Subject: Flapping-wing flyer for next season

Hello,

We sell science gifts and hobby flyers under our own brand, and a contract factory builds them for us on hand benches. We want a radio-controlled flapping-wing bird that a first-time pilot can fly in a sports hall or a garden. We plan 20,000 a year.

It should weigh 10 g and cruise at about 5 m/s, because heavier and faster flyers frighten beginners and break. The span may be up to 420 mm and the length up to 220 mm, to suit our carton. It runs on 3.7 V from a rechargeable battery and flies for 0.13 hours, just under 8 minutes. The owner swaps the battery without tools and can't fit it the wrong way round.

The pilot steers left and right from a phone, so the link is at 2.4 GHz. We want 80 m in the open, and the radio has to pass EN 300 328. Before launch the owner should be able to trim it for slow or brisk flight.

Beginners fly nose first into walls at cruising speed, and nothing hard should lead. They also catch a wing on a twig or a finger while the drive is running; that must not break the drive. It lands on floors and short grass, and should stand upright on a shelf by itself.

The factory should be able to put it together without measuring or adjusting angles by eye. We can pay 22 euros ex works, with battery, without charger, and with the tooling spread over three years. How you make it and where you buy are up to you.

Kind regards,
Product manager

**Design reasoning**

## What 10 g at 5 m/s asks for

The wings measure about 93 cm² each in plan. At 5 m/s, 10 g needs a lift coefficient of 0.098 N / (½ × 1.2 × 25 × 0.0186) = 0.35, which leaves room for the part of each beat that makes thrust. The span is then 381 mm.

The load cases are:

- **Beating:** about 25 mN m at each wing hinge at the peak, an estimate to be tested.
- **Caught wing:** the motor's stall gives 0.65 × 36 × 0.7 = 16 mN m at the crank. The rotor runs on, so I design for 27.
- **Landing:** the legs give for about 33 mm, until the body touches the floor; the skid takes its share of 4 g.

## Where the grams and the euros go

| Question | Chosen | Rejected, and why |
|---|---|---|
| Driving two wings | One motor, wings coupled by toothed sectors | A motor for each wing: another 1.66 g of the 10, and they must be kept in step |
| 36:1 reduction | Two planetary stages in a 10.8 mm drum | Two 9:54 spur pairs folded back to the axis: 6.3 mm centres and 11.2 mm wheels make it 17.5 mm wide |
| Turning | One lever pulls the wings' rear corners and swings the fin | Separate actuators: another 0.5 g motor, gears and leads |
| Slow or brisk flight | Tail set by hand in five notches | A third actuator: 0.5 g again, and cost |
| Crank | Metal injection moulded in one piece | Milled from bar: pin, web and splines cost machine time on 20,000 pieces |

## From 35,000 rpm to a wingbeat

A 6 × 14 mm coreless motor at 35,000 rpm turns the crank at 972 rpm, or 16 beats a second. Throw 2.1, link 8.05 and arm 4.55 mm swing the wings 55°, from 30° up to 25° down. The link stays within 31° of square to the arm. It drives the right lever, which carries both wings, so it bears 2 × 25 / (4.55 × cos 31°) = 13 N.

| Axis | Needs | Motor and reducer give | Bearings and structure |
|---|---|---|---|
| Crank | About 6 mN m mean with rigid wings (estimate), 27 caught | 0.22 × 36 × 0.7 = 5.5 continuous, 16 at stall | Output planet teeth, caught: 6 × 1.67 N × 0.45 / (1.3 × 0.25²) = 55 MPa, near acetal's 65; bronze bush 13 / (2 × 3) = 2.2 MPa mean |
| Wing hinges | 25 mN m each at the peak | Through the link | Steel pin held at both ends, at its 1.0 mm pressed end: 3 / 16 × (13 + 25 / 9) N × 4.4 / 0.098 = 133 MPa |
| Steering | About 1.3 mN m at full lock (estimate) | 0.052 × 36.9 × 0.8 = 1.5 at stall | 1.0 mm steel pin held above and below |
| Tail | 15 Pa × 74 cm² × 71 mm = 8 mN m if it takes the full air pressure | Set by hand | Notches hold about 9 mN m (estimate) |

The continuous torque falls a little short of the rigid-wing figure. The 0.6 mm carbon spars flex and lower the peaks. They bear about 750 MPa, an estimate to be tested.

At rated load the motor takes 0.45 × 3.7 = 1.67 W and gives 0.81 W. An aluminium sleeve sprung round the can spreads the other 0.86 W.

## A wing that feathers

The film must tilt one way on the downstroke and the other on the upstroke. Each spar therefore turns in an acetal bush, in a steel sleeve on the end of a curved arm. A spar fixed to that arm would leave the film to do all the twisting by itself. The film limits the swing to about 20° each way. The arm is glass-filled PPS, for stiffness in a section about 2 mm thick.

## One lever for both wings and the fin

A 4 × 8 mm motor turns the lever 25° each way through (44/9) × (68/9) = 36.9:1. Its two balls stand 22.4 mm apart, and each moves 5.8 mm at full lock. A tab on each film's corner buttons over its ball. The buttonhole's 3.8 mm of travel gives the slack that the lever and the beating wing ask for.

A torsion spring brings the lever back, so no position sensor is needed. It gives about 0.61 mN m at centre, against about 0.49 of friction in the geared motor. That margin is thin: the friction must be measured before release, and a stiffer spring would need a stronger motor.

## Walls, floors and battery swaps

The head is a TPU shell with walls of about 0.6 mm, on two 0.3 mm spring wires. The feet are TPU too, and stand about 5 mm ahead of the nose. Each leg has a one-turn coil.

The cell lies in the belly, which snaps over four ramped ribs on the cradle. Two arms bar it if it is turned round. Two spring contacts under the board press on the battery's pads, so it has no leads.

## Materials and processes

| Pieces | Material | Process | What it asks of the shape |
|---|---|---|---|
| Gear housing, motor mount, front plate, drive pinion, both carriers, link, left lever, cradle, hull, belly, steering mouldings, tail hub | PA6 | Injection moulding | Walls near 0.6 mm, 0.6° draft on tall faces |
| Planets, right lever | Acetal | Injection moulding | They run on or against nylon |
| Wing arms | PPS-GF40 | Injection moulding | Gated at the root, so that fibres follow the curve |
| Crank | Stainless steel 420 | Metal injection moulding | Features along one axis |
| Hinge pins | Stainless steel 304 | Cold heading | A shoulder that sets the levers' end play |
| Head, feet | TPU | Injection moulding | Open on one side |
| Wing and tail films | PET, 0.02 mm | Laser cutting | Wings are then rolled to their camber |
| Fin, corner tabs | PET, 0.05 and 0.125 mm | Die cutting | Flat outlines |
| Legs, head and fin wires, spring | Spring steel 301 | Wire bending | Each bend has its radius |
| Spar sleeves; their bushes; sheaths and collars | Stainless steel 304; acetal; PA6 | Cut from tube | Plain tubes and rings |
| Heat sink | Aluminium 5052 | Stamping, then curling | One thickness, 0.2 mm |
| Board; antenna | FR4; copper | Board making; wire bending | Four layers in 0.4 mm |

Motors, cell, contacts, bronze bush, dowels, carbon rods and tapes are bought.

## Leads and radio

A pair of leads runs to each motor, and none crosses a moving joint. The worst draw is 1.3 A starting + 0.11 stalled steering + 0.02 electronics = 1.43 A. The 80 mAh cell gives 25 × 0.08 = 2.0 A. The board cuts the drive after 0.3 s over 1 A. The antenna has 31.4 mm of wire above the board, a quarter wave at 2.4 GHz.

## Building it

1. Bush, crank, output carrier, planets and sun carrier go into the housing. Two carbon rods follow, and the motor in its mount slides along them and closes the housing from behind.
2. Link, levers and front plate follow. The hinge pins are pressed to their shoulders.
3. Legs and head wires drop into grooves that set their angles, and the head goes on its wires.
4. The cradle slides on the same two rods. Board, finished steering unit and hull are then fixed to it, with the motors' leads soldered on the way.
5. Wings plug in and button on. Fin, tail and battery come last.

The battery and tail come off by hand, and the wing corners unbutton. The gearbox is glued shut, and to the cradle by its rods, so it is replaced with the body.

## Against the brief

| Target | Verdict |
|---|---|
| 10 g | Missed: drive 3.4, wings 1.55, cradle and hull 1.1, battery 3.0, board 0.6, steering 1.2, tail 0.4, head and legs 0.8 = 12.05 g (estimate). The walls are near 0.6 mm already, and neither motor nor cell has anything to spare: a 58 mAh cell would save 0.6 g, but falls short on flight time. So I ask the buyer before release: may it weigh 13 g? |
| Span 420, length 220 mm | Met: 381, and 192 from feet to fin |
| 3.7 V | Met: one 3.7 V lithium polymer cell |
| 0.13 h | To be tested: if the crank needs its 6 mN m and the bird circles all the time, with 0.07 A for the steering, it draws 0.45 × 6 / 5.5 + 0.02 + 0.07 = 0.58 A. The cell then lasts 80 mAh / 0.58 A = 0.14 h, where 58 mAh would last 0.10 h. The 0.13 h take 76 mAh, so little is left over, and what the heavier flyer draws is to be tested |
| 5 m/s | To be tested: 13 g raises the lift coefficient to 0.46, and asks more of a drive that is already a little short; the mean torque with flexing spars must be worked out, and the motor enlarged if it stays above 5.5 mN m |
| Steering left and right | To be tested: 1.5 against 1.3 mN m to reach full lock. A turn is held at 60% duty, and 1.5 × 0.6 = 0.9 falls short unless the gears' friction helps; if the lever creeps back, the motor must be stronger |
| 80 m, EN 300 328 | To be tested |
| Slow or brisk trim | To be tested: 9 against 8 mN m, so a gust may click the tail down; it needs deeper notches or stiffer cheeks |
| Battery swap | Met: no tools, one way round; the pull, about 5 N, is to be tested |
| Nose into a wall | Nothing hard leads: the soft feet come first, then the soft head. Whether they and their wires take up ½ × 0.012 × 5² = 0.15 J is to be tested |
| Caught wing | To be tested: the output planets' teeth reach 55 MPa, and near the ends of the stroke the crank's leverage raises the link's force above 13 N; link, pins and sector teeth must be worked out there, and a slipping part added if they fail |
| Floors and short grass | To be tested: in a hard landing the body touches before the legs have stopped it, so their 0.4 mm wire must be thicker unless the belly is shown to take the rest |
| Stands by itself | Missed with the wings low: their tips reach 181 × sin 25° = 76 mm down and the feet only 47, so the phone needs a button that inches the drive until the wings are level, which isn't in the model yet. It then stands on three points, and tips sideways at about 16° (estimate); whether the gears' friction holds the wings up is to be tested |
| Assembly without measuring | Not met until there are jigs, which have still to be designed: shoulders, pegs and grooves set the body's parts, but films, fin and pinions need simple jigs, and so does meshing the two wing sectors on the right tooth |
| 20,000 a year | Not shown: moulding, wire forming and bought parts suit it, but the bench time for each flyer has to be worked out |
| 22 euros | Not costed; the single drive motor, hand-set tail, moulded crank and ring gear, and battery without leads serve it |

design.py (build123d, millimetres) builds the pieces and their assembly, and ends with product, the parts list, where each made piece names the folder of its shop programs. Its other words: bodies: what moves as one, the first standing still; joins: how the copies of a body hold; joints: a tree, each at 0 in the pose drawn; stops: copies that meet at the end of a range; loops: pins that close a linkage; couples: gears, screws, belts and cables; followers: pushed along until they touch; springs: their two ends; cables: drawn only; order: each copy with the way it comes from, and how far; show: about six seconds of the product at work; window: a spring in windows of both bodies; planet: wheels on a carrier; slings: cloth or cord fast to two bodies; limbs: a latch, tab or flap that bends as part of its piece; yearly: how many are made in a year; spec: the ratings, loads, sizes and flows of such a product; drives: what moves each axis; balances: it walks, flies, swims or balances. Part 1 of 3:

FILE: design.py
"""Radio-controlled flapping-wing flyer. x: right wing, y: forward, z: up.

Sizes are measured from the drive motor's axis, between the wing hinges; BODY lifts them off the floor.
"""
from math import acos, asin, atan2, cos, degrees, hypot, radians, sin, tan

from build123d import *


HEIGHT = 47.4                      # motor axis above the feet
WALL = 0.6                         # nylon and elastomer mouldings
PLAY = 0.1                         # running fits, on the diameter; the small mouldings hold 0.02
GLUE = 0.04                        # glued seats, on the diameter
PRESS = 0.02                       # press fits over a knurl or beside crush ribs, on the diameter
CRUSH, RIB_R = 0.08, 0.4           # crush ribs, on the diameter
END_PLAY = 0.1
LEAD_IN = 0.25                     # at the mouths of bores and on the ends of pinions
DRAFT = 0.6

# Gears, 20 degree involute
MODULE, SHIFT, BACKLASH = 0.2, 0.3, 0.12         # backlash in modules, off each wheel
SUN_TEETH, PLANET_TEETH, PLANETS = 9, 18, 3
RING_TEETH = SUN_TEETH + 2 * PLANET_TEETH
STAGE = 1 + RING_TEETH / SUN_TEETH               # 6:1, twice
ORBIT = MODULE * (SUN_TEETH + PLANET_TEETH) / 2
FACE, PLANET_PIN = 1.3, 1.2
PINION_L, COLLAR_L = FACE + 0.2, 0.5
CARRIER_D, CARRIER_T, OUTPUT_T = 7, 0.8, 1
JOURNAL_D, JOURNAL_PLAY, SPLINE_W = 2, 0.05, 0.7
BUSH_D, BUSH_L, FLANGE_D, FLANGE_T = 3.5, 3, 4.5, 0.5                # oil-filled sintered bronze

# Gear housing and motor mount; teeth and pins are greased as they go in
DRUM_D, DRUM_FRONT, DRUM_WALL, DRUM_MOUTH, WEB_L = 10.8, -2, 1, 9.5, 6.2
BUSH_Y = DRUM_FRONT + FLANGE_T
OUTPUT_Y = BUSH_Y - BUSH_L - END_PLAY            # front faces of the two carriers
SUN_CARRIER_Y = OUTPUT_Y - OUTPUT_T - FACE - 2 * END_PLAY
PILOT_Y = SUN_CARRIER_Y - CARRIER_T - FACE - 2 * END_PLAY
DRUM_REAR = PILOT_Y - 0.7
DRUM_LUG_X, DRUM_LUG_Z, DRUM_LUG_D, DRUM_LUG_L = 4.5, 3.9, 2.2, 4.4
MOTOR_D, MOTOR_L, MOTOR_SHAFT, MOTOR_Y = 6, 14, 0.8, DRUM_REAR       # 6 x 14 coreless motor
MOUNT_REAR = -15.2
ROD_D, ROD_X, ROD_Z, ROD_FRONT, ROD_L = 1, 5.2, -3, -3.2, 20
SINK_T, SINK_L, SINK_WRAP, SINK_LEG = 0.2, 4.6, 300, 0.4
SINK_BORE = MOTOR_D - 0.2                        # as curled; the can springs it open

# Crank, link and wing levers
HINGE_X, DIHEDRAL, STROKE = 9, 30, 55
THROW, LINK, ARM = 2.1, 8.05, 4.55
CRANK_ANGLE = -degrees(acos((HINGE_X**2 + (LINK + THROW) ** 2 - ARM**2) / (2 * HINGE_X * (LINK + THROW))))
CRANK_D, CRANK_T, LINK_T, LINK_W = 4.6, 0.7, 1.2, 1.6
CRANK_PIN, LEVER_PIN, EYE_WALL = 1.5, 2, 1.1
CRANK_Y = BUSH_Y + END_PLAY + CRANK_T            # front faces
LINK_Y = CRANK_Y + END_PLAY + LINK_T
KEEPER_R, KEEPER_W = 3.7, 0.7                    # a rib on the housing, behind the link's outer eye
SECTOR_MODULE, SECTOR_T = 0.4, 1.2               # they keep both wings at one angle
SECTOR_TEETH = round(2 * HINGE_X / SECTOR_MODULE)
ARM_T, ARM_WEB_R = 1.6, 6.5                      # the right lever is thicker and webbed; it keeps the link off the left sector
WEB_SPREAD = 15                                  # the left sector's web widens from the hub at this angle
SECTOR_Y = LINK_Y + END_PLAY + ARM_T
HUB_D, LEVER_L, LEVER_T = 3, 6, 3.2
HUB_L = SECTOR_Y - DRUM_FRONT - END_PLAY
PIN_D, PIN_SEAT, PIN_L, PIN_LEAD = 1.3, 1, 8.4, 0.15                 # its shoulder stops the press
PIN_HEAD, PIN_HEAD_H, PIN_HEAD_R, DIMPLE_D, DIMPLE_H = 2, 0.4, 0.2, 0.9, 0.3
PLATE_Y, PLATE_T = SECTOR_Y + END_PLAY, 0.7
PIN_SHOULDER = PLATE_Y + PLATE_T - DRUM_FRONT
DOWEL_D, DOWEL_L, DOWEL_Z = 0.8, 6, -4.6         # ISO 2338
DOWEL_Y = PLATE_Y + PLATE_T + 0.3
SPACER_W, SPACER_H, SPACER_Z = 1.6, 0.8, -5.5    # the plate stands on it

# Wing: u along the span, v forward, the film's top face at w = 0
TWIST, FEATHER = 20, 20                          # the film hangs this far below the spar, and the air swings it so far each way
PLUG_W, PLUG_H, PLUG_L = 1.6, 1.8, 4             # inside the lever
NECK_ROWS = [(6, 0, 1.9, 2.1), (11, 0.8, 1.9, 2.1), (17.5, 3.6, 1.8, 2), (24, 6.4, 1.7, 1.8), (29.5, 7.6, 1.7, 1.7), (34, 7.8, 1.6, 1.5)]   # u, v, width, height
SPAR_U, SPAR_V, SPAR_SWEEP = 35.5, 7.8, 2
SPAR_D, SPAR_L, SWELL_L = 0.6, 142, 3.5
SLEEVE_D, SLEEVE_WALL, SLEEVE_L = 2, 0.1, 10     # hard-drawn steel capillary tube
SLEEVE_BORE, SPIGOT_L = SLEEVE_D - 2 * SLEEVE_WALL, 4                # a glued lap
SHEATH_D, SHEATH_L, SHEATH_START = 1.2, 10, SPIGOT_L + END_PLAY
COLLAR_D, SPAR_COLLAR_L = 1.7, 1                 # on the sheath, shut in between the spigot and the sleeve's bush
SLEEVE_BUSH_START = SHEATH_START + SPAR_COLLAR_L + END_PLAY
SLEEVE_BUSH = (SLEEVE_BORE + 2 * PRESS, SLEEVE_L - SLEEVE_BUSH_START, SHEATH_D + PLAY)      # diameter, length and bore; the sheath turns in it
FILM_T, FIN_T = 0.02, 0.05
TAPE_T, TAPE_LAP = 0.02, 2                       # clear tape that bonds a film to its rod
SPAR_TAPE_START, SPAR_TAPE_L = 16, 127
CAMBER_V, CAMBER_SWEEP, CAMBER_R, CAMBER_ANGLE = -2, 15, 106, 34
TRAILING_EDGE = [(181, 2.9), (176, -6), (165, -19), (150, -31), (130, -40), (105, -47.5), (80, -55), (55, -62.5), (31, -71.5), (13, -76), (-5.2, -75.3)]
INNER_EDGE = [(-1.7, -69), (3.5, -59), (9, -42), (13.5, -22), (14, -9), (8, 0.8)]     # hollowed to pass the leg
TAB_T, TAB_L, TAB_W = 0.125, 9, 4.4
BUTTON_W, BUTTON_TRAVEL, BUTTON_SKEW = 1.8, 3.8, 15                  # a buttonhole: its lips bend over the ball, and its length is the slack that full lock takes up
FILM_HOLE = 2.6                                  # the ball passes the film itself freely

# Head and its two wires
HEAD_RIM, HEAD_Z, HEAD_W, HEAD_R = 12.6, 2.6, 17, 9.5
CHIN = [(HEAD_RIM, -1.8), (HEAD_RIM + 2.4, HEAD_Z - HEAD_R)]          # the rim slants forward below the ears
VISOR_W, VISOR_H, VISOR_Z, VISOR_Y, VISOR_BOW = 12.8, 5.2, 0.5, 23.2, 26
BROW_W, BROW_H = 1.6, 2.3
EAR_X, EAR_Z, EAR_H, EAR_L, EAR_TURN = 9.6, 1.4, 5.2, 4.2, 8
EAR_DISH_D, EAR_DISH_Y, RELIEF = 3, 2.2, 0.2     # the dish lies so far ahead of the ear's middle
CHEEK_RIB, CHEEK_RIB_W = [(2.6, -1.9), (3.9, -3.3), (4.9, -4.4)], 0.7                    # x, z
BEAD_W = 0.8                                     # along the chin
HEAD_WIRE_D, HEAD_WIRE_X, HEAD_WIRE_Y = 0.3, 6.6, -7                 # its seat is no deeper than a core pin can stand
HEAD_FORK_W, HEAD_FORK_H, HEAD_FORK_L = 1.5, 0.7, 8.9                # a fork on the housing keys the wire's first bend
HEAD_WIRE = [("FEED", 2.5), ("BEND", 90, 1), ("FEED", 6.5), ("BEND", 58, 1.5), ("FEED", 4.1), ("BEND", 30, 10), ("FEED", 2.1), ("BEND", 22, 14),
             ("FEED", 5.9), ("TURN", 180), ("BEND", 20, 2), ("FEED", 2.2)]

# Legs
LEG_D, LEG_X, LEG_Y, LEG_Z, LEG_SEAT = 0.4, 6.3, -2.6, -5, 3
LEG_BOSS, LEG_FORK, LEG_BOSS_L = 1.8, 0.7, 5.6   # a fork at the boss's end keys the leg's first bend
FOOT_D, FOOT_L, FOOT_SEAT = 2.8, 6.5, 5

# Cradle, hull, belly, cell and board
DECK_Z = -4.6                                    # underside of the cradle, top of the board
HOOD_ROWS = [(-20.2, 3.75, 3.7), (-25, 3.75, 3.7), (-30, 3.2, 1.4), (-43, 2.4, -0.4), (-47, 1.5, -2.2)]   # y, half width, top
DECK_X, REST_X, REST_L = 8.2, 4.1, 1.2
FRAME_YS, FRAME_T = (-20.9, -23.6), 0.8          # two frames a side hold the cell and latch the belly
LATCH_X, LATCH_Z, LATCH_RAMP, LATCH_TOP = 9.95, -5.8, 30, -3.4       # the crest between the two ramps; it spreads each lip 1.3, and lets go at about 5 N
GUIDE_Z, GUIDE_TIP = -9.8, -10.8                 # beside the cell
HORN = [(DECK_X, -4), (8.1, 2.6), (7.4, 2.6), (6.6, 0.4), (5.2, -0.7), (3.4, -0.9), (3.4, -4)]
HOOD_LUG_X, HOOD_LUG_Y, HOOD_LUG_D, HOOD_LUG_TOP = 5.1, -25.2, 2.4, -1.9
ARM_X, ARM_Y = 11.2, -24.9                       # the arms stop the belly behind, and bar it if it is turned round
TONGUE_Y, TONGUE_W = DRUM_REAR - END_PLAY, 4.6
SPINE, SPINE_END = 2, -62
BOARD_W, BOARD_L, BOARD_T, BOARD_R, BOARD_FRONT = 18, 17, 0.4, 1, -27
BOARD_REAR = BOARD_FRONT - BOARD_L
PEG_D, PEG_X, PEG_Y = 1, 7, -28.8                # they locate the board
HULL_ROWS = [(DECK_Z, 8.8, -52.1), (-11.2, 8.4, -51.8), (-14, 6.2, -49.7)]    # z, half width, stern
HULL_BOW = [(-28, DECK_Z), (-33, -10), (-36.6, -12.2)]
KEEL_T = 0.7
KEEL_TOP = [(-51.5, -7.9), (-55.9, -7.9), (-56, -11.9), (-59.4, -11.9), (-59.5, -17.5), (-64.2, -17.5), (-69.2, -23.2)]
KEEL_BOTTOM = [(-56, -17), (-47, -14.9), (-39, -13.8)]
PORT_Y, PORT_W, PORT_H = -39.8, 5, 3.6           # a window in each side
# The belly with its cell is the battery pack. It snaps off, and its three pads (plus, minus, thermistor) meet the same contacts in the charger, a unit of its own.
PACK_PADS, PAD_W, PAD_H = (-3, -5.2, -0.8), 1.6, 2.2                 # x
PLUG_T, PLUG_WIDTH, BLOCK_H = 1.5, 6.8, 3.6                    # the pads' block on the cell's end
SOCKET_W, SOCKET_L, SOCKET_H, NOSE_W, NOSE_L = 4.6, 3, 5.6, 1, 0.5   # two spring contacts that stand out 1.0 when free and press 0.8 N each
BELLY_W, BELLY_TOP, BELLY_BOTTOM, BELLY_GAP, BELLY_WALL = 23, -3.3, -14.4, 17.4, 0.75
BELLY_R_TOP, BELLY_R_BOTTOM, BELLY_FRONT = 2.6, 6, -9.5
BELLY_CHIN = [(BELLY_FRONT, -8), (BELLY_FRONT - 1.5, -12)]
BELLY_REAR = [(-24, BELLY_TOP), (-27.5, -9), (-36, -12.4), (-34, BELLY_BOTTOM)]
CELL_W, CELL_L, CELL_T, CELL_TOP = 13, 22, 5.5, -7.4     # inside the belly
PLUG_Z = CELL_TOP - 0.2 - BLOCK_H / 2            # middle of the pads, level with the contacts
CELL_FRONT = TONGUE_Y - WALL                     # the contacts press it against the tongue
SOCKET_X, SOCKET_Y = (PACK_PADS[0] + PACK_PADS[1]) / 2, CELL_FRONT - CELL_L - PLUG_T - NOSE_L
ANTENNA_D, ANTENNA_X, ANTENNA_Y = 0.6, 5.4, -39
ANTENNA = [("FEED", 2), ("BEND", 26, 2), ("FEED", 6), ("BEND", 20, 35), ("FEED", 11)]     # a quarter wave at 2.4 GHz
LEAD_HOLE_X, LEAD_HOLE_Y = 1.6, -46
DRIVE_PADS = [(-1.1, -29.3), (1.1, -29.3)]       # on top of the board
STEERING_PADS = [(2, -42.7), (3.6, -42.7)]       # under it

# Steering
PIVOT_Y, STEER, BAR_Y = -66.8, 25, -74
WHEEL_TEETH, STEER_MODULE, RACK_TEETH, WINDOW_W = 44, 0.25, 68, 3.4  # the motor's stage has the reducer's module
WHEEL_Y = PIVOT_Y + STEER_MODULE * (SUN_TEETH + RACK_TEETH) / 2
SERVO_Y = WHEEL_Y - MODULE * (SUN_TEETH + WHEEL_TEETH) / 2
SERVO_D, SERVO_L, SERVO_SHAFT, SERVO_Z = 4, 8, 0.7, -8.4             # 4 x 8 coreless motor
BRIDGE_BOTTOM, BRIDGE_TOP, BRIDGE_FRONT = DECK_Z - WALL, DECK_Z + SPINE + WALL, -55.5
GEAR_T = 0.9
WHEEL_Z = BRIDGE_BOTTOM - END_PLAY               # top faces
LEVER_Z = WHEEL_Z - GEAR_T - 2 * END_PLAY
BASE_Z, BASE_BOTTOM = LEVER_Z - GEAR_T - 0.3, -11.5
PIVOT_D, PIVOT_L = 1, 8                          # ISO 2338
STEM_W, STOP_D, STOP_R = 1.6, 1.2, 3.2           # the end stops
PILLAR_X, PILLAR_Y, PILLAR_D, TENON_D, LUG_T = 3.1, PIVOT_Y - 0.6, 1.5, 1, 1.6          # the bridge stands on two pillars of the base
STOP_ANGLE = STEER + degrees(asin((STEM_W + STOP_D) / 2 / STOP_R))
BAR_W, BAR_T, BAR_TOP, POST_D, POST_TOP = 1.1, 1, -4.3, 1.7, -2.4
BALL_X, BALL_D, BALL_Z, BALL_NECK, BALL_FOOT = 11.2, 2.4, -1.4, 1, 3
STALK_D, STALK_END = 1.7, -80.7
STALK_Z = LEVER_Z - GEAR_T / 2
SPRING_D, SPRING_R, SPRING_TURNS, SPRING_PITCH, SPRING_LEG, SPRING_PRELOAD = 0.2, 1.25, 4.5, 0.26, 6, 100  # 0.61 mN m at centre, 0.76 at full lock
BOSS_Z = BASE_Z - 0.8                            # the lever's hub reaches down to the spring's boss, and keeps the upper leg below the post's top
SPRING_SEAT = BOSS_Z - 0.25 - SPRING_TURNS * SPRING_PITCH - SPRING_D
SPRING_LUG_Z = SPRING_SEAT - 1.2                 # the lever's lug reaches past the lower leg
SKID_TIP = (-70.3, -23.4)

# Tail: s runs back from the pivot
TAIL_Y, TAIL_Z, TAIL_ANGLE = -59.5, -0.8, 45
NOTCHES, NOTCH_STEP, NOTCH_R, NOTCH_DEPTH, NOTCH_FLANK, NOTCH_GRIP = 5, 7.5, 3.8, 0.22, 55, 0.1
TAIL_LOW = TAIL_ANGLE - NOTCH_STEP               # 11 above the fin; the air bends the tail down by 5
TAIL_HIGH = TAIL_LOW + NOTCH_STEP * (NOTCHES - 1)
ARC_R, ARC_T, AXLE_D, AXLE_L = 4.7, 1.1, 1, 3.4
AXLE_BEVEL, CHEEK_RAMP, RIDGE_RAMP = 0.7, 0.55, 0.6                  # they spread the cheeks as the tail is pushed on
SLOT = ARC_T + 2 * END_PLAY
CHEEK_T, CHEEK_H, CHEEK_ROOT = 0.85, 1.6, 8.7
FORK_S, FORK_ANGLE, FORK_ARM, FORK_START = 9, 41, 4.5, 1.6
TAIL_ROD_D, SIDE_ROD_L, MIDDLE_ROD_L = 0.5, 100, 107
TAIL_EDGE = [((s - FORK_S) * tan(radians(FORK_ANGLE)) + TAIL_ROD_D / 2 / cos(radians(FORK_ANGLE)), s) for s in (14, 86)]      # flush with the side rod
TAIL_OUTLINE = [*TAIL_EDGE, (32, 104), (0, 118)]                     # x, s
TAIL_TAPE_START, SIDE_TAPE_L, MIDDLE_TAPE_L = 9, 89, 97

# Fin
FIN_WIRE_D, FIN_TAPE_L = 0.3, 36
FIN_HOOK_Y, FIN_HOOK_L, FIN_HOOK_R = -76.5, 0.7, 0.6
FIN_HOOK_Z = STALK_Z - STALK_D / 2
FIN_BED = FIN_HOOK_Z + FIN_HOOK_L + FIN_HOOK_R - FIN_WIRE_D / 2
FIN_WIRE = [("FEED", FIN_HOOK_L), ("BEND", 90, FIN_HOOK_R), ("FEED", 4.6), ("TURN", 180), ("BEND", 32, 1), ("FEED", 57)]
FIN_UPPER = [(-81.6, -6.2), (-93, 2), (-105, 10.7), (-116, 19.2), (-123.5, 27.3), (-127.5, 37)]
FIN_ROUND = [(-135.5, 42), (-145, 46), (-154.6, 47.3), (-161.2, 44.5), (-164, 39.6), (-163, 33), (-157.3, 26), (-149, 21), (-131.4, 13.2), (-106.5, 2.6), (-94, -2.5), (-81.6, -7.4)]

START = (Align.CENTER, Align.CENTER, Align.MIN)
SIDES = (1, -1)
FORWARD, BACK, UP, DOWN = (0, 1, 0), (0, -1, 0), (0, 0, 1), (0, 0, -1)


def polar(r, angle):
    return r * cos(radians(angle)), r * sin(radians(angle))


def across(y):
    """The plane of x and z at y; it extrudes rearward."""
    return Plane.XZ.offset(-y)


def level(z):
    return Plane.XY.offset(z)


def both_sides(points):
    """A half outline, closed by its mirror image."""
    return [*points, *[(-x, y) for x, y in reversed(points) if x]]


def gear(module, teeth, shift=0, backlash=BACKLASH, tip=1, root=1.25, only=None):
    """Involute teeth, the first on +x. With only, a sector of those teeth."""
    pressure = radians(20)
    pitch_r = module * teeth / 2
    base_r, tip_r, root_r = pitch_r * cos(pressure), pitch_r + module * (tip + shift), pitch_r - module * (root - shift)

    def half(r):
        roll = acos(min(1, base_r / r))
        return 90 / teeth + degrees((2 * shift * tan(pressure) - backlash) / teeth + tan(pressure) - pressure - tan(roll) + roll)

    low_r = max(base_r, root_r)
    flank = [low_r, (2 * low_r + tip_r) / 3, tip_r]
    edges, ends = [], []
    for k in only or range(teeth):
        rising, falling = ([polar(r, 360 * k / teeth + side * half(r)) for r in flank] for side in (-1, 1))
        ends.append([polar(root_r, 360 * k / teeth + side * half(low_r)) for side in (-1, 1)])
        edges += [Edge.make_three_point_arc(*rising), Edge.make_line(rising[2], falling[2]), Edge.make_three_point_arc(*falling)]
        if root_r < low_r:
            edges += [Edge.make_line(ends[-1][0], rising[0]), Edge.make_line(falling[0], ends[-1][1])]
    ends += [[(0, 0), (0, 0)]] if only else []
    edges += [Edge.make_line(a[1], b[0]) for a, b in zip(ends, ends[1:] + ends[:1])]
    outline = Face(Wire.combine(edges)[0])
    return outline if outline.normal_at().Z > 0 else -outline


def sun(module):
    """Its tips are cut back, to keep a land."""
    return gear(module, SUN_TEETH, SHIFT, tip=0.9)


def funnel(at, way, d, lead=LEAD_IN):
    """The lead-in of a bore that starts there and runs that way."""
    return Solid.make_cone(d / 2 + lead, d / 2 - 0.01, lead + 0.01, Plane(at, z_dir=way))


def tip_relief(module, at, way):
    """What comes off the leading end of a pinion, so that it finds its mesh."""
    tip, plane = module * (SUN_TEETH / 2 + 0.9 + SHIFT), Plane(at, z_dir=way)
    return Solid.make_cylinder(tip + 1, LEAD_IN, plane) - Solid.make_cone(tip - LEAD_IN + 0.02, tip + 0.02, LEAD_IN, plane)


def wire_path(start, heading, toward, moves):
    """The centre line that a wire former's moves give, and the plane at its far end."""
    at, heading, toward, edges = Vector(start), Vector(heading), Vector(toward), []
    for word, size, *more in moves:
        if word == "FEED":
            edges.append(Edge.make_line(at, at + heading * size))
            at += heading * size
        elif word == "TURN":
            toward = toward.rotate(Axis((0, 0, 0), heading), size)
        else:
            radius, pitch = (*more, 0)[:2]
            centre, axis = at + toward * radius, Axis((0, 0, 0), heading.cross(toward))
            count = round(size / 30) if pitch else 2
            points = [centre - toward.rotate(axis, size * k / count) * radius + axis.direction * (pitch * size / 360 * k / count) for k in range(count + 1)]
            after = heading.rotate(axis, size)
            edges.append(Edge.make_spline(points, [heading, after], scale=False) if pitch else Edge.make_three_point_arc(*points))
            at, heading, toward = points[-1], after, toward.rotate(axis, size)
    return Wire(edges), Plane(at, x_dir=toward, z_dir=heading)


def bent_wire(d, start, heading, toward, moves):
    path, _ = wire_path(start, heading, toward, moves)
    with BuildPart() as wire:
        with BuildSketch(Plane(start, x_dir=toward, z_dir=heading)):
            Circle(d / 2)
        sweep(path=path)
    return wire.part


def rod(d, length, bore=0):
    with BuildPart() as stick:
        with BuildSketch():
            Circle(d / 2)
            if bore:
                Circle(bore / 2, mode=Mode.SUBTRACT)
        extrude(amount=length)
    return stick.part


def tape(rod_d, length, hem=False):
    """A strip pressed over a rod that lies on a film's +x face. A hem turns round the film's edge, which is at -y."""
    r = rod_d / 2
    with BuildPart() as strip:
        with BuildSketch():
            for more, mode in ((TAPE_T, Mode.ADD), (0, Mode.SUBTRACT)):
                under = r + (FILM_T + more) * hem
                Circle(r + more, mode=mode)
                Rectangle(under, 2 * (r + more), align=(Align.MAX, Align.CENTER), mode=mode)
                with Locations((-under, TAPE_LAP)):
                    if hem or more:
                        Rectangle(under - r + more, TAPE_LAP * (1 if hem else 2), align=(Align.MIN, Align.MAX), mode=mode)
            if not hem:
                with Locations((-r, 0)):
                    Rectangle(1, 2 * TAPE_LAP, align=(Align.MAX, Align.CENTER), mode=Mode.SUBTRACT)
        extrude(amount=length / 2, both=True)
    return strip.part


def mirrored(piece):
    with BuildPart() as twin:
        add(mirror(piece, Plane.YZ, mode=Mode.PRIVATE))
    return twin.part


# ---------------------------------------------------------------- flapping drive

LINK_END = polar(THROW + LINK, CRANK_ANGLE)
ARM_ANGLE = degrees(atan2(LINK_END[1], LINK_END[0] - HINGE_X)) - DIHEDRAL


def make_gear_housing():
    """Ring gear, and the seats of the crank's bush, pins, rods, legs and head wires."""
    ring = gear(MODULE, RING_TEETH, -SHIFT, -BACKLASH, tip=1.25, root=0.6)
    length, top = DRUM_FRONT - DRUM_REAR, ARM_ANGLE + DIHEDRAL
    keeper = Edge.make_circle(KEEPER_R, Plane((HINGE_X, 0, 0)), start_angle=top - STROKE, end_angle=top - 3)
    with BuildPart() as housing:
        with BuildSketch(across(DRUM_FRONT)):
            Circle(DRUM_D / 2)
        extrude(amount=length, taper=DRAFT)
        with BuildSketch(across(DRUM_FRONT)):                       # webs out to the hinge ears
            Rectangle(2 * HINGE_X, 1.6)
        extrude(amount=WEB_L, taper=DRAFT)
        for x, z, d, long in ((HINGE_X, 0, HUB_D, WEB_L - 1.5), (ROD_X, ROD_Z, ROD_D + 1.4, length), (DRUM_LUG_X, DRUM_LUG_Z, DRUM_LUG_D, DRUM_LUG_L)):
            with BuildSketch(across(DRUM_FRONT)):
                with Locations([(s * x, z) for s in SIDES]):
                    Circle(d / 2)
            extrude(amount=long, taper=DRAFT)
        with BuildSketch(across(DRUM_FRONT)):
            with Locations([(s * (LEG_X + LEG_FORK / 2), LEG_Z) for s in SIDES]):
                SlotCenterToCenter(LEG_FORK, LEG_BOSS)
        extrude(amount=LEG_BOSS_L, taper=DRAFT)
        with BuildSketch(across(LEG_Y - LEG_SEAT)):
            with Locations([(s * (LEG_X + 1), LEG_Z) for s in SIDES]):
                SlotCenterToCenter(2, LEG_D + GLUE)
        extrude(amount=length, mode=Mode.SUBTRACT)
        with BuildSketch(across(DRUM_FRONT)):
            with Locations([(s * HEAD_WIRE_X, HEAD_FORK_H / 2) for s in SIDES]):
                SlotCenterToCenter(HEAD_FORK_H, HEAD_FORK_W, rotation=90)
        extrude(amount=HEAD_FORK_L, taper=DRAFT)
        with BuildSketch(across(HEAD_WIRE_Y - HEAD_WIRE[0][1] + 0.1)):
            with Locations([(s * HEAD_WIRE_X, 1) for s in SIDES]):
                SlotCenterToCenter(2, HEAD_WIRE_D + GLUE, rotation=90)
        extrude(amount=length, mode=Mode.SUBTRACT)
        with BuildSketch(across(DRUM_FRONT)):                       # gussets under the hinge ears
            Polygon(*both_sides([(HINGE_X + 0.6, -0.7), (HINGE_X + 0.4, -KEEPER_R - 0.5), (LEG_X + LEG_FORK + 0.4, LEG_Z + 0.3)]), align=None)
        extrude(amount=WALL + 0.1)
        with BuildSketch(across(DRUM_FRONT)):
            SlotArc(keeper, KEEPER_W)
        extrude(amount=DRUM_FRONT - CRANK_Y)
        with BuildSketch(across(DRUM_FRONT - 0.5)):                 # boss of the plate's dowel
            with Locations((0, DOWEL_Z)):
                Circle(1)
        extrude(amount=-1.7)
        with BuildSketch(across(DRUM_FRONT)):
            with Locations((0, SPACER_Z)):
                RectangleRounded(SPACER_W, SPACER_H, 0.3)
        extrude(amount=PLATE_Y - DRUM_FRONT, dir=FORWARD, taper=DRAFT)
        with BuildSketch(across(DRUM_FRONT - DRUM_WALL)):
            add(ring, rotation=CRANK_ANGLE)
        extrude(amount=length, mode=Mode.SUBTRACT)
        with BuildSketch(across(PILOT_Y)):
            Circle(DRUM_MOUTH / 2)
        extrude(amount=length, mode=Mode.SUBTRACT)
        add(funnel((0, PILOT_Y, 0), FORWARD, MODULE * (RING_TEETH - 1.2 - 2 * SHIFT)), mode=Mode.SUBTRACT)
        with BuildSketch(across(DRUM_FRONT - DRUM_WALL)):           # boss of the bush
            Circle(BUSH_D / 2 + WALL + 0.2)
        extrude(amount=BUSH_L - FLANGE_T - DRUM_WALL - END_PLAY)
        with BuildSketch(across(DRUM_FRONT)):
            Circle(BUSH_D / 2 - PRESS)
            with Locations([(s * HINGE_X, 0) for s in SIDES]):
                Circle((PIN_SEAT - PRESS) / 2)
        extrude(amount=length, mode=Mode.SUBTRACT)
        with BuildSketch(across(DOWEL_Y - DOWEL_L)):
            with Locations((0, DOWEL_Z)):
                Circle((DOWEL_D + GLUE) / 2)
        extrude(amount=-3, mode=Mode.SUBTRACT)
        for y, x, z, d in ((ROD_FRONT, ROD_X, ROD_Z, ROD_D), (LEG_Y, LEG_X, LEG_Z, LEG_D), (HEAD_WIRE_Y, HEAD_WIRE_X, 0, HEAD_WIRE_D), (DRUM_FRONT - DRUM_WALL, DRUM_LUG_X, DRUM_LUG_Z, 0.9)):
            with BuildSketch(across(y)):
                with Locations([(s * x, z) for s in SIDES]):
                    Circle((d + GLUE) / 2)
            extrude(amount=HEAD_FORK_L, mode=Mode.SUBTRACT)
        mouths = ((ROD_X, DRUM_REAR, ROD_Z, ROD_D), (LEG_X, DRUM_FRONT - LEG_BOSS_L, LEG_Z, LEG_D), (HEAD_WIRE_X, DRUM_FRONT - HEAD_FORK_L, 0, HEAD_WIRE_D))
        add([funnel((s * x, y, z), FORWARD, d + GLUE) for x, y, z, d in mouths for s in SIDES], mode=Mode.SUBTRACT)
        add(funnel((0, DRUM_FRONT, 0), BACK, BUSH_D - 2 * PRESS), mode=Mode.SUBTRACT)
    return housing.part


def make_crank_bush():
    with BuildPart() as bush:
        Cylinder(BUSH_D / 2, BUSH_L, align=START)
        chamfer(bush.edges().sort_by(Axis.Z)[-1], 0.15)
        Cylinder(FLANGE_D / 2, FLANGE_T, align=START)
        Cylinder(JOURNAL_D / 2, BUSH_L, align=START, mode=Mode.SUBTRACT)
        add(funnel((0, 0, 0), UP, JOURNAL_D, 0.15), mode=Mode.SUBTRACT)
    return bush.part


def make_motor_mount():
    """Closes the ring gear from behind and grips the motor."""
    with BuildPart() as mount:
        with BuildSketch(across(PILOT_Y)):                          # pilot, in the drum's mouth
            Circle((DRUM_MOUTH - GLUE) / 2)
        extrude(amount=PILOT_Y - DRUM_REAR)
        chamfer(mount.edges().group_by(Axis.Y)[-1], 0.15)
        with BuildSketch(across(DRUM_REAR)):
            Circle(MOTOR_D / 2 + WALL + 0.1)
            with Locations([(s * ROD_X, ROD_Z) for s in SIDES]):
                Circle(ROD_D / 2 + WALL + 0.1)
            for s in SIDES:
                with Locations((s * ROD_X / 2, ROD_Z / 2)):
                    Rectangle(hypot(ROD_X, ROD_Z), WALL + 0.2, rotation=s * degrees(atan2(ROD_Z, ROD_X)))
        extrude(amount=DRUM_REAR - MOUNT_REAR, taper=DRAFT)
        with BuildSketch(across(MOTOR_Y)):
            Circle((MOTOR_D + PLAY) / 2)
            with PolarLocations((MOTOR_D - CRUSH) / 2 + RIB_R, 6):
                Circle(RIB_R, mode=Mode.SUBTRACT)
        extrude(amount=MOTOR_L, mode=Mode.SUBTRACT)
        with BuildSketch(across(PILOT_Y)):
            Circle(1.3)
            with Locations([(s * ROD_X, ROD_Z) for s in SIDES]):
                Circle((ROD_D + GLUE) / 2)
        extrude(amount=MOTOR_L, mode=Mode.SUBTRACT)
        add([funnel((s * ROD_X, DRUM_REAR, ROD_Z), BACK, ROD_D + GLUE) for s in SIDES], mode=Mode.SUBTRACT)
        add(funnel((0, MOUNT_REAR, 0), FORWARD, MOTOR_D - CRUSH), mode=Mode.SUBTRACT)
    return mount.part


def motor_can(d, length, shaft):
    with BuildPart() as can:
        Cylinder(d / 2, length, align=START)
        fillet(can.edges().filter_by(GeomType.CIRCLE), 0.2)
        Cylinder(shaft / 2 + 0.02, length - 1, align=START, mode=Mode.SUBTRACT)
    return can.part


def make_drive_motor():
    return motor_can(MOTOR_D, MOTOR_L, MOTOR_SHAFT)


DRIVE_PINION_Y = SUN_CARRIER_Y - CARRIER_T - END_PLAY


def make_drive_rotor():
    return rod(MOTOR_SHAFT, DRIVE_PINION_Y - MOTOR_Y + MOTOR_L - 1)


def collar_d(module):
    return module * (SUN_TEETH + 3)


def pinion(module, shaft):
    teeth = sun(module)
    with BuildPart() as wheel:
        extrude(teeth, amount=PINION_L)
        with Locations(level(PINION_L)):
            Cylinder(collar_d(module) / 2, COLLAR_L, align=START)
        Cylinder((shaft - PRESS) / 2, PINION_L + COLLAR_L, align=START, mode=Mode.SUBTRACT)
        add([tip_relief(module, (0, 0, 0), UP), funnel((0, 0, PINION_L + COLLAR_L), DOWN, shaft - PRESS, 0.15)], mode=Mode.SUBTRACT)
    return wheel.part


def make_drive_pinion():
    return pinion(MODULE, MOTOR_SHAFT)


def make_planet():
    teeth = gear(MODULE, PLANET_TEETH, -SHIFT)
    with BuildPart() as planet:
        with BuildSketch():
            add(teeth)
            Circle((PLANET_PIN + PLAY) / 2, mode=Mode.SUBTRACT)
        extrude(amount=FACE)
    return planet.part


def carrier(thickness):
    """A disc with three pins; z points rearward."""
    with BuildPart() as disc:
        Cylinder(CARRIER_D / 2, thickness, align=START)
        with Locations(level(thickness)), PolarLocations(ORBIT, PLANETS):
            Cylinder(PLANET_PIN / 2, FACE + END_PLAY, align=START)
        chamfer(disc.edges().group_by(Axis.Z)[-1], 0.15)
    return disc.part


def make_sun_carrier():
    teeth, disc = sun(MODULE), carrier(CARRIER_T)
    with BuildPart() as first:
        add(disc)
        with BuildSketch():
            add(teeth, rotation=180)
        extrude(amount=-FACE - END_PLAY)
        add(tip_relief(MODULE, (0, 0, -FACE - END_PLAY), UP), mode=Mode.SUBTRACT)
    return first.part


def spline_section(tight=0.0):
    """Four splines on the end of the crank's journal."""
    with BuildSketch() as cross:
        for angle in (0, 90):
            Rectangle(2 * JOURNAL_D, SPLINE_W - tight, rotation=angle)
        Circle((JOURNAL_D - JOURNAL_PLAY - tight) / 2, mode=Mode.INTERSECT)
    return cross.sketch


def make_output_carrier():
    """It is pressed on the crank's splines, up to the journal's shoulder."""
    disc, hole = carrier(OUTPUT_T), spline_section(2 * PRESS)
    with BuildPart() as second:
        add(disc)
        extrude(hole, amount=OUTPUT_T, mode=Mode.SUBTRACT)
    return second.part


def make_crank():
    """Web, pin, journal and splines in one piece of steel."""
    splines, radius, shoulder = spline_section(), (JOURNAL_D - JOURNAL_PLAY) / 2, CRANK_Y - OUTPUT_Y
    with BuildPart() as crank:
        with BuildSketch():
            Circle(CRANK_D / 2)
            with Locations((THROW, 0)):
                Circle(CRANK_PIN / 2 + 0.3)
        extrude(amount=CRANK_T)
        Cylinder(radius, shoulder, align=START)
        with BuildSketch(level(shoulder)):
            add(splines)
        extrude(amount=OUTPUT_T)
        chamfer(crank.edges().group_by(Axis.Z)[-1], 0.1)
        with BuildSketch():
            with Locations((THROW, 0)):
                Circle(CRANK_PIN / 2)
        extrude(amount=-LINK_T)
        chamfer(crank.edges().sort_by(Axis.Z)[0], 0.1)
        Cylinder(DIMPLE_D / 2, DIMPLE_H, align=START, mode=Mode.SUBTRACT)
    return crank.part


def make_link():
    eyes = ((0, CRANK_PIN), (LINK, LEVER_PIN))
    with BuildPart() as link:
        with BuildSketch():
            Rectangle(LINK, LINK_W, align=(Align.MIN, Align.CENTER))
            for x, d in eyes:
                with Locations((x, 0)):
                    Circle(d / 2 + EYE_WALL)
            fillet(vertices().filter_by(lambda v: abs(v.Y) > 0.1), 0.8)
            for x, d in eyes:
                with Locations((x, 0)):
                    Circle((d + PLAY) / 2, mode=Mode.SUBTRACT)
        extrude(amount=LINK_T)
    return link.part


SECTOR_ANGLE = 180 - DIHEDRAL + STROKE / 2       # the sectors' middles meet at mid stroke
SOCKET = Plane((LEVER_L, 0, 0), x_dir=(0, *polar(1, TWIST)), z_dir=(1, 0, 0))


def wing_lever(teeth, driven):
    """Hub, toothed sector and socket; the wing points along +x."""
    sector, thickness = gear(SECTOR_MODULE, SECTOR_TEETH, only=teeth), ARM_T if driven else SECTOR_T
    if driven:                                                      # the arm, round the link's pin
        corners = [polar(ARM, ARM_ANGLE), polar(ARM_WEB_R, SECTOR_ANGLE + 20)]
    else:
        corners = [polar(ARM_WEB_R, SECTOR_ANGLE + s * WEB_SPREAD) for s in SIDES]
    with BuildPart() as lever:
        with BuildSketch(across(SECTOR_Y)):
            with Locations((0, 0), *corners):                       # one web, widening from the hub out to the sector
                Circle(LEVER_PIN / 2 + 0.4)
            make_hull()
            add(sector, rotation=SECTOR_ANGLE)
        extrude(amount=thickness)
        with BuildSketch(across(SECTOR_Y)):                         # lightening window
            Polygon(polar(3.2, SECTOR_ANGLE), *[polar(7.4, SECTOR_ANGLE + a) for a in (-20, 0, 20)], align=None)
            fillet(vertices(), 0.5)
        extrude(amount=thickness, mode=Mode.SUBTRACT)
        if driven:
            with BuildSketch(across(SECTOR_Y - ARM_T)):             # the housing's rib keeps the link on this pin, against the arm
                with Locations(polar(ARM, ARM_ANGLE)):
                    Circle(LEVER_PIN / 2)
            extrude(amount=LINK_T + END_PLAY)
            chamfer(lever.edges().sort_by(Axis.Y)[0], 0.15)
        with BuildSketch(across(SECTOR_Y)):
            Circle(HUB_D / 2)
        extrude(amount=HUB_L)
        with BuildSketch(Plane.YZ):
            RectangleRounded(LEVER_T - 0.6, HUB_D - 0.6, 0.5)
        with BuildSketch(Plane.YZ.offset(LEVER_L - 0.9)):
            RectangleRounded(LEVER_T, LEVER_T + 0.1, 0.5)
        loft()
        with BuildSketch(Plane.YZ.offset(LEVER_L - 0.9)):           # collar round the mouth
            RectangleRounded(LEVER_T + 0.4, LEVER_T + 0.5, 0.7)
        extrude(amount=0.9)
        with BuildSketch(SOCKET):
            RectangleRounded(PLUG_W - 2 * PRESS, PLUG_H - 2 * PRESS, 0.2)
        extrude(amount=-PLUG_L - 0.2, mode=Mode.SUBTRACT)
        with BuildSketch(across(SECTOR_Y)):
            Circle((PIN_D + PLAY) / 2)
        extrude(amount=HUB_L, mode=Mode.SUBTRACT)
    return lever.part


def make_right_lever():
    return wing_lever(range(-4, 5), driven=True)


def make_left_lever():
    return mirrored(wing_lever([k + 0.5 for k in range(-4, 4)], driven=False))


def make_front_plate():
    with BuildPart() as plate:
        with BuildSketch():
            with Locations([(s * HINGE_X, 0) for s in SIDES]):
                Circle(1.5)
            with Locations((0, DOWEL_Z)):
                Circle(1.3)
            make_hull()
            with Locations([(s * HINGE_X, 0) for s in SIDES]):
                Circle((PIN_D + GLUE) / 2, mode=Mode.SUBTRACT)
            with Locations((0, DOWEL_Z)):
                Circle((DOWEL_D + GLUE) / 2, mode=Mode.SUBTRACT)
        extrude(amount=PLATE_T)
        add(funnel((0, DOWEL_Z, PLATE_T), DOWN, DOWEL_D + GLUE, 0.15), mode=Mode.SUBTRACT)
    return plate.part


def make_hinge_pin():
    """The end that is pressed in is knurled. The shoulder lands on the housing, and leaves the lever its end play."""
    with BuildPart() as pin:
        Cylinder(PIN_SEAT / 2, PIN_L, align=START)
        chamfer(pin.edges().sort_by(Axis.Z)[-1], PIN_LEAD)
        Cylinder(PIN_D / 2, PIN_SHOULDER, align=START)
        with BuildSketch():
            Circle(PIN_HEAD / 2)
        extrude(amount=-PIN_HEAD_H)
        fillet(pin.edges().sort_by(Axis.Z)[0], PIN_HEAD_R)
        with Locations(level(-PIN_HEAD_H)):
            Cone(DIMPLE_D / 2, DIMPLE_D / 4, DIMPLE_H, align=START, mode=Mode.SUBTRACT)
    return pin.part


def dowel(d, length):
    with BuildPart() as pin:
        Cylinder(d / 2, length, align=START)
        chamfer(pin.edges().filter_by(GeomType.CIRCLE), d / 10)
    return pin.part


def make_dowel():
    return dowel(DOWEL_D, DOWEL_L)


def make_frame_rod():
    return rod(ROD_D, ROD_L)


def make_heat_sink():
    """A split sleeve that springs round the motor can, open below."""
    with BuildPart() as sink:
        with BuildSketch(Plane.XZ):
            with Locations((SINK_BORE / 2, 0)):
                Rectangle(SINK_T, SINK_L, align=(Align.MIN, Align.MIN))
        revolve(axis=Axis.Z, revolution_arc=SINK_WRAP)
        extrude(sink.faces().filter_by(GeomType.PLANE).filter_by(Plane.XY, reverse=True), amount=SINK_LEG)
    return sink.part


# ---------------------------------------------------------------- wings

WING = Rot(TWIST, 0, 0) * Pos(0, 0, -1)                              # on its lever
SPAR = Plane((SPAR_U, SPAR_V, SPAR_D / 2), x_dir=(0, 0, 1), z_dir=(*polar(1, -SPAR_SWEEP), 0))
CAMBER = Pos(0, CAMBER_V) * Rot(0, 0, -CAMBER_SWEEP)                 # the film curls up behind this line
CORNER = CAMBER * Pos(0, -CAMBER_R * sin(radians(CAMBER_ANGLE)), CAMBER_R * (1 - cos(radians(CAMBER_ANGLE)))) * Rot(-CAMBER_ANGLE, 0, 0)


def lever_place(side):
    return Pos(side * HINGE_X, 0, 0) * Rot(0, -side * DIHEDRAL, 0)


def button_hole():
    """Where the steering ball's neck passes through the film's flat rear corner; x runs back along the buttonhole."""
    flat = Plane(lever_place(1) * WING * CORNER)
    return CORNER * Pos(flat.to_local_coords(flat.intersect(Axis((BALL_X, BAR_Y, 0), (0, 0, 1))))) * Rot(0, 0, -90 - BUTTON_SKEW)


HOLE = button_hole()


def make_right_gooseneck():
    """Carries the spar ahead of the hinge."""
    with BuildPart() as neck:
        for u, v, width, height in NECK_ROWS:
            with BuildSketch(Plane.YZ.offset(u)) as row:
                with Locations((v, 0)):
                    Rectangle(width, height, align=(Align.CENTER, Align.MIN))
                fillet(row.vertices().group_by(Axis.Y)[-1], 0.5)
        loft()
        with BuildSketch(Plane.YZ.offset(LEVER_L)):
            with Locations((0, 1)):
                RectangleRounded(PLUG_W, PLUG_H, 0.2)
        extrude(amount=-PLUG_L)
        chamfer(neck.edges().group_by(Axis.X)[0], 0.15)
        with Locations((LEVER_L - PLUG_L / 2, 0, 1)), GridLocations(PLUG_L / 3, PLUG_W - 2 * PRESS + CRUSH - 2 * RIB_R, 2, 2):     # barbs that bite into the socket
            Cylinder(RIB_R, PLUG_H - 0.4)
        with BuildSketch(SPAR):                                     # the neck swells into the sleeve
            Circle(SLEEVE_D / 2 + 0.05)
        extrude(amount=-SWELL_L, taper=5)
        with BuildSketch(SPAR):
            Circle((SLEEVE_BORE - GLUE) / 2)
        extrude(amount=SPIGOT_L)
    return neck.part


def make_left_gooseneck():
    return mirrored(make_right_gooseneck())


def make_sleeve():
    return rod(SLEEVE_D, SLEEVE_L, SLEEVE_BORE)


def make_sleeve_bush():
    return rod(*SLEEVE_BUSH)


def make_spar_collar():
    return rod(COLLAR_D, SPAR_COLLAR_L, SHEATH_D + GLUE)


def make_sheath():
    return rod(SHEATH_D, SHEATH_L, SPAR_D + GLUE)


def make_spar():
    return rod(SPAR_D, SPAR_L)


def make_spar_tape():
    return tape(SPAR_D, SPAR_TAPE_L, hem=True)


def wing_outline():
    """The film seen square to its leading strip. It laps the gooseneck and the spar, and passes behind the sleeve."""
    def by_spar(along, ahead):
        return SPAR_U + along, SPAR_V - along * tan(radians(SPAR_SWEEP)) + ahead

    clear = SHEATH_START + SHEATH_L + 0.8
    with BuildSketch() as outline:
        with BuildLine():
            Spline(TRAILING_EDGE)
            Line(TRAILING_EDGE[-1], INNER_EDGE[0])
            Spline(INNER_EDGE)
            lap = [(u, v + width / 2 - 0.2) for u, v, width, _ in NECK_ROWS[1:-2]]
            Spline(INNER_EDGE[-1], *lap, by_spar(-SWELL_L - 1.3, 0.5))
            Polyline(by_spar(-SWELL_L - 1.3, 0.5), by_spar(-SWELL_L, -1.5), by_spar(clear - 0.5, -1.5), by_spar(clear + 0.5, SPAR_D / 2), TRAILING_EDGE[0])
        make_face()
    return outline.sketch


def make_right_film():
    """Cambered as it hangs between spar and ball."""
    outline = wing_outline()
    with BuildPart() as film:
        with BuildSketch(Plane(CAMBER * Plane.YZ.location)):
            with BuildLine():
                for r in (CAMBER_R, CAMBER_R + FILM_T):
                    bow = CenterArc((0, CAMBER_R), r, -90, -CAMBER_ANGLE)
                    PolarLine(bow @ 0, 70, 0)
                    PolarLine(bow @ 1, 25, 180 - CAMBER_ANGLE)
                Line((70, 0), (70, -FILM_T))
                Line(*vertices().sort_by(Axis.X)[:2])
            make_face()
        extrude(amount=200, both=True)
        extrude(outline, amount=50, both=True, mode=Mode.INTERSECT)
        with BuildSketch(Plane(HOLE)):
            SlotCenterPoint((BUTTON_TRAVEL / 2, 0), (0, 0), FILM_HOLE)
        extrude(amount=1, both=True, mode=Mode.SUBTRACT)
    return film.part


def make_left_film():
    return mirrored(make_right_film())


def make_corner_tab():
    with BuildPart() as tab:
        with BuildSketch():
            with Locations((BUTTON_TRAVEL / 2, 0)):
                RectangleRounded(TAB_L, TAB_W, 2)
                SlotCenterToCenter(BUTTON_TRAVEL, BUTTON_W, mode=Mode.SUBTRACT)
        extrude(amount=TAB_T)
    return tab.part


# ---------------------------------------------------------------- head and legs

HEAD_WIRE_WAY = ((0, 0, 0), (0, -1, 0), (0, 0, 1), HEAD_WIRE)
HEAD_SEAT = wire_path(*HEAD_WIRE_WAY)[1].origin + (HEAD_WIRE_X, HEAD_WIRE_Y, 0)


def make_head_wire():
    return bent_wire(HEAD_WIRE_D, *HEAD_WIRE_WAY)


HEAD_Y = HEAD_RIM - 0.4                          # middle of the dome


def ear_plane(side, x):
    return Plane((side * x, HEAD_Y, EAR_Z), x_dir=(0, 0, -1), z_dir=(side * cos(radians(EAR_TURN)), sin(radians(EAR_TURN)), 0))


def dome(inset=0.0):
    with BuildPart() as ball:
        with BuildSketch(level(HEAD_Z)):
            with Locations((0, HEAD_Y)):
                Ellipse(HEAD_W / 2 - inset, HEAD_R - inset)
                Rectangle(30, 20, align=(Align.CENTER, Align.MAX), mode=Mode.INTERSECT)
        revolve(axis=Axis((0, HEAD_Y, HEAD_Z), (1, 0, 0)))
    return ball.part


def head_relief():
    """The two ribs under the visor, and the bead along the chin."""
    proud = dome(-RELIEF)
    with BuildPart() as relief:
        with BuildSketch(across(VISOR_Y)):
            for s in SIDES:
                SlotArc(Edge.make_three_point_arc(*[(s * x, z) for x, z in CHEEK_RIB]), CHEEK_RIB_W)
        extrude(amount=VISOR_Y - HEAD_RIM)
        with BuildSketch(Plane.YZ):
            (y0, z0), (y1, z1) = CHIN
            Polygon((y0 - 1, z0), (y0 - 1, z1 - 1), (y1 + BEAD_W, z1 - 1), (y1 + BEAD_W, z1), (y0 + BEAD_W, z0), align=None)
        extrude(amount=HEAD_W, both=True)
        add(proud, mode=Mode.INTERSECT)
    return relief.part


def skull(inset=0.0):
    """The dome with its visor and two ears."""
    ball = dome(inset)
    with BuildPart() as visor:
        with BuildSketch(across(VISOR_Y)):
            with Locations((0, VISOR_Z)):
                RectangleRounded(VISOR_W - 2 * inset, VISOR_H - 2 * inset, 1 - inset)
        extrude(amount=7.5, taper=-2)
        with Locations((0, VISOR_Y - VISOR_BOW, 0)):
            Cylinder(VISOR_BOW - inset * 1.4, 20, mode=Mode.INTERSECT)
    with BuildPart() as solid:
        add(ball)
        add(visor.part)
        for s in SIDES:
            for x, more in ((EAR_X - 4.5, 1), (EAR_X - inset, 0)):
                with BuildSketch(ear_plane(s, x)):
                    Ellipse(EAR_H / 2 + more - inset, EAR_L + 0.4 + more - inset)
            loft()
    return solid.part

def make_head():
    """A soft shell, open behind; the wires go into the ends of its brows."""
    skin, room, relief = skull(), skull(WALL + 0.03), head_relief()
    reach = hypot(HEAD_SEAT.X, HEAD_SEAT.Z - HEAD_Z)
    with BuildPart() as window:
        with BuildSketch(across(VISOR_Y + 1)):
            with Locations((0, VISOR_Z)):
                RectangleRounded(VISOR_W - 1.8, VISOR_H - 1.8, 0.5)
        extrude(amount=3)
        with Locations((0, VISOR_Y - VISOR_BOW, 0)):
            Cylinder(VISOR_BOW - 0.25, 20, mode=Mode.SUBTRACT)
    with BuildPart() as head:
        add(skin)
        for s in SIDES:
            out = Vector(s * HEAD_SEAT.X, 0, HEAD_SEAT.Z - HEAD_Z).normalized()
            spots = [out * r + (0, y, HEAD_Z) for r, y in ((reach - 0.4, HEAD_RIM), (reach - 0.9, HEAD_RIM + 3.2), (5.4, VISOR_Y - 3.7), (1.2, VISOR_Y - 2))]
            brow = Edge.make_spline(spots, [(0, 1, 0), -out + (0, 0.15, 0)], scale=False)
            with BuildSketch(Plane(spots[0], x_dir=out, z_dir=(0, 1, 0))):
                Ellipse(BROW_H / 2, BROW_W / 2)
            sweep(path=brow)
            with BuildSketch(ear_plane(s, EAR_X)):                  # a dish with six studs in each ear
                with Locations((0, s * EAR_DISH_Y)):
                    Circle(EAR_DISH_D / 2)
                    with PolarLocations(EAR_DISH_D * 0.28, 6):
                        Circle(0.25, mode=Mode.SUBTRACT)
            extrude(amount=-RELIEF, mode=Mode.SUBTRACT)
        add(relief)
        add(room, mode=Mode.SUBTRACT)
        add(window.part, mode=Mode.SUBTRACT)
        with BuildSketch(Plane.YZ):
            Polygon((HEAD_RIM, 15), *CHIN, (CHIN[-1][0], -10), (0, -10), (0, 15), align=None)
        extrude(amount=15, both=True, mode=Mode.SUBTRACT)
        with BuildSketch(across(HEAD_SEAT.Y)):
            with Locations([(s * HEAD_SEAT.X, HEAD_SEAT.Z) for s in SIDES]):
                Circle((HEAD_WIRE_D + GLUE) / 2)
        extrude(amount=4, mode=Mode.SUBTRACT)
        add([funnel((s * HEAD_SEAT.X, HEAD_RIM, HEAD_SEAT.Z), FORWARD, HEAD_WIRE_D + GLUE) for s in SIDES], mode=Mode.SUBTRACT)
    return head.part


def leg_way(side):
    """Out of the housing, sideways, down through a one-turn spring coil, and forward at the knee."""
    moves = [("FEED", 3.3), ("BEND", 86, 1), ("FEED", 5.5), ("TURN", -68 * side), ("BEND", 72, 2), ("FEED", 2.5), ("TURN", -40 * side), ("BEND", 360, 1.8, 0.5 * side),
             ("FEED", 28.4), ("TURN", 125 * side), ("BEND", 40, 2), ("FEED", 25.5)]
    return (0, 0, 0), (0, -1, 0), (side, 0, 0), moves


def make_right_leg():
    return bent_wire(LEG_D, *leg_way(1))


def make_left_leg():
    return bent_wire(LEG_D, *leg_way(-1))


def make_foot():
    with BuildPart() as foot:
        with BuildSketch():
            Circle(FOOT_D / 2)
        extrude(amount=FOOT_L, taper=DRAFT)
        fillet(foot.edges().sort_by(Axis.Z)[-1], FOOT_D / 2 - 0.2)
        fillet(foot.edges().sort_by(Axis.Z)[0], 0.4)
        Cylinder((LEG_D + GLUE) / 2, FOOT_SEAT, align=START, mode=Mode.SUBTRACT)
        add(funnel((0, 0, 0), UP, LEG_D + GLUE, 2 * LEAD_IN), mode=Mode.SUBTRACT)
    return foot.part


# ---------------------------------------------------------------- body

def hood(rows, inset=0.0):
    """The arch over the motor's tail, which tapers into the spine."""
    with BuildPart() as arch:
        for y, half, top in rows:
            half, top, foot = half - inset, top - inset, DECK_Z - inset
            lean = (top - half - foot + 0.3) * tan(radians(2 * DRAFT))
            with BuildSketch(across(y)):
                with BuildLine():
                    ThreePointArc((half, top - half + 0.1), (0, top), (-half, top - half + 0.1))
                    Polyline((-half, top - half + 0.1), (-half - lean, foot), (half + lean, foot), (half, top - half + 0.1))
                make_face()
        loft(ruled=True)
    return arch.part


HOOD_ROOM = [(HOOD_ROWS[0][0] + 0.01, *HOOD_ROWS[0][1:]), *HOOD_ROWS[1:-1], (HOOD_ROWS[-1][0] + WALL, *HOOD_ROWS[-1][1:])]


def hull_plan(half, stern, inset=0.0):
    return both_sides([(half - inset, BOARD_FRONT + inset), (half - inset, BOARD_REAR + inset / 2), (1.3 - inset / 2, stern + inset)])


def frame(y, horn):
    """A cross rib on each side: inside it guides the cell, outside it has a ramp on which the belly's lip goes on, and one on which it holds."""
    inner, guide, slope = ROD_X + ROD_D / 2 + 0.1, CELL_W / 2 + END_PLAY, tan(radians(LATCH_RAMP))
    top = LATCH_X - (LATCH_TOP - LATCH_Z) * slope
    outline = [(inner, LATCH_TOP), (inner, CELL_TOP + 0.8), (guide, CELL_TOP - 0.4), (guide, GUIDE_Z), (guide + 0.4, GUIDE_TIP),
               (LATCH_X - (LATCH_Z - GUIDE_TIP) * slope + 0.4, GUIDE_TIP), (LATCH_X, LATCH_Z), (top, LATCH_TOP)]
    thin = FRAME_T / 2 - 7 * tan(radians(DRAFT))
    with BuildPart() as ribs:
        with BuildSketch(across(y)):
            for s in SIDES:
                for points in [outline] + [HORN] * horn:
                    Polygon(*[(s * x, z) for x, z in points[::s]], align=None)
        extrude(amount=FRAME_T, both=True)
        with BuildSketch(Plane.YZ.shift_origin((0, y, 0))):
            Polygon(*both_sides([(thin, LATCH_Z - 7), (FRAME_T / 2, LATCH_Z), (FRAME_T / 2, DECK_Z + WALL), (thin, DECK_Z + WALL + 7)]), align=None)
        extrude(amount=ARM_X, both=True, mode=Mode.INTERSECT)
    return ribs.part
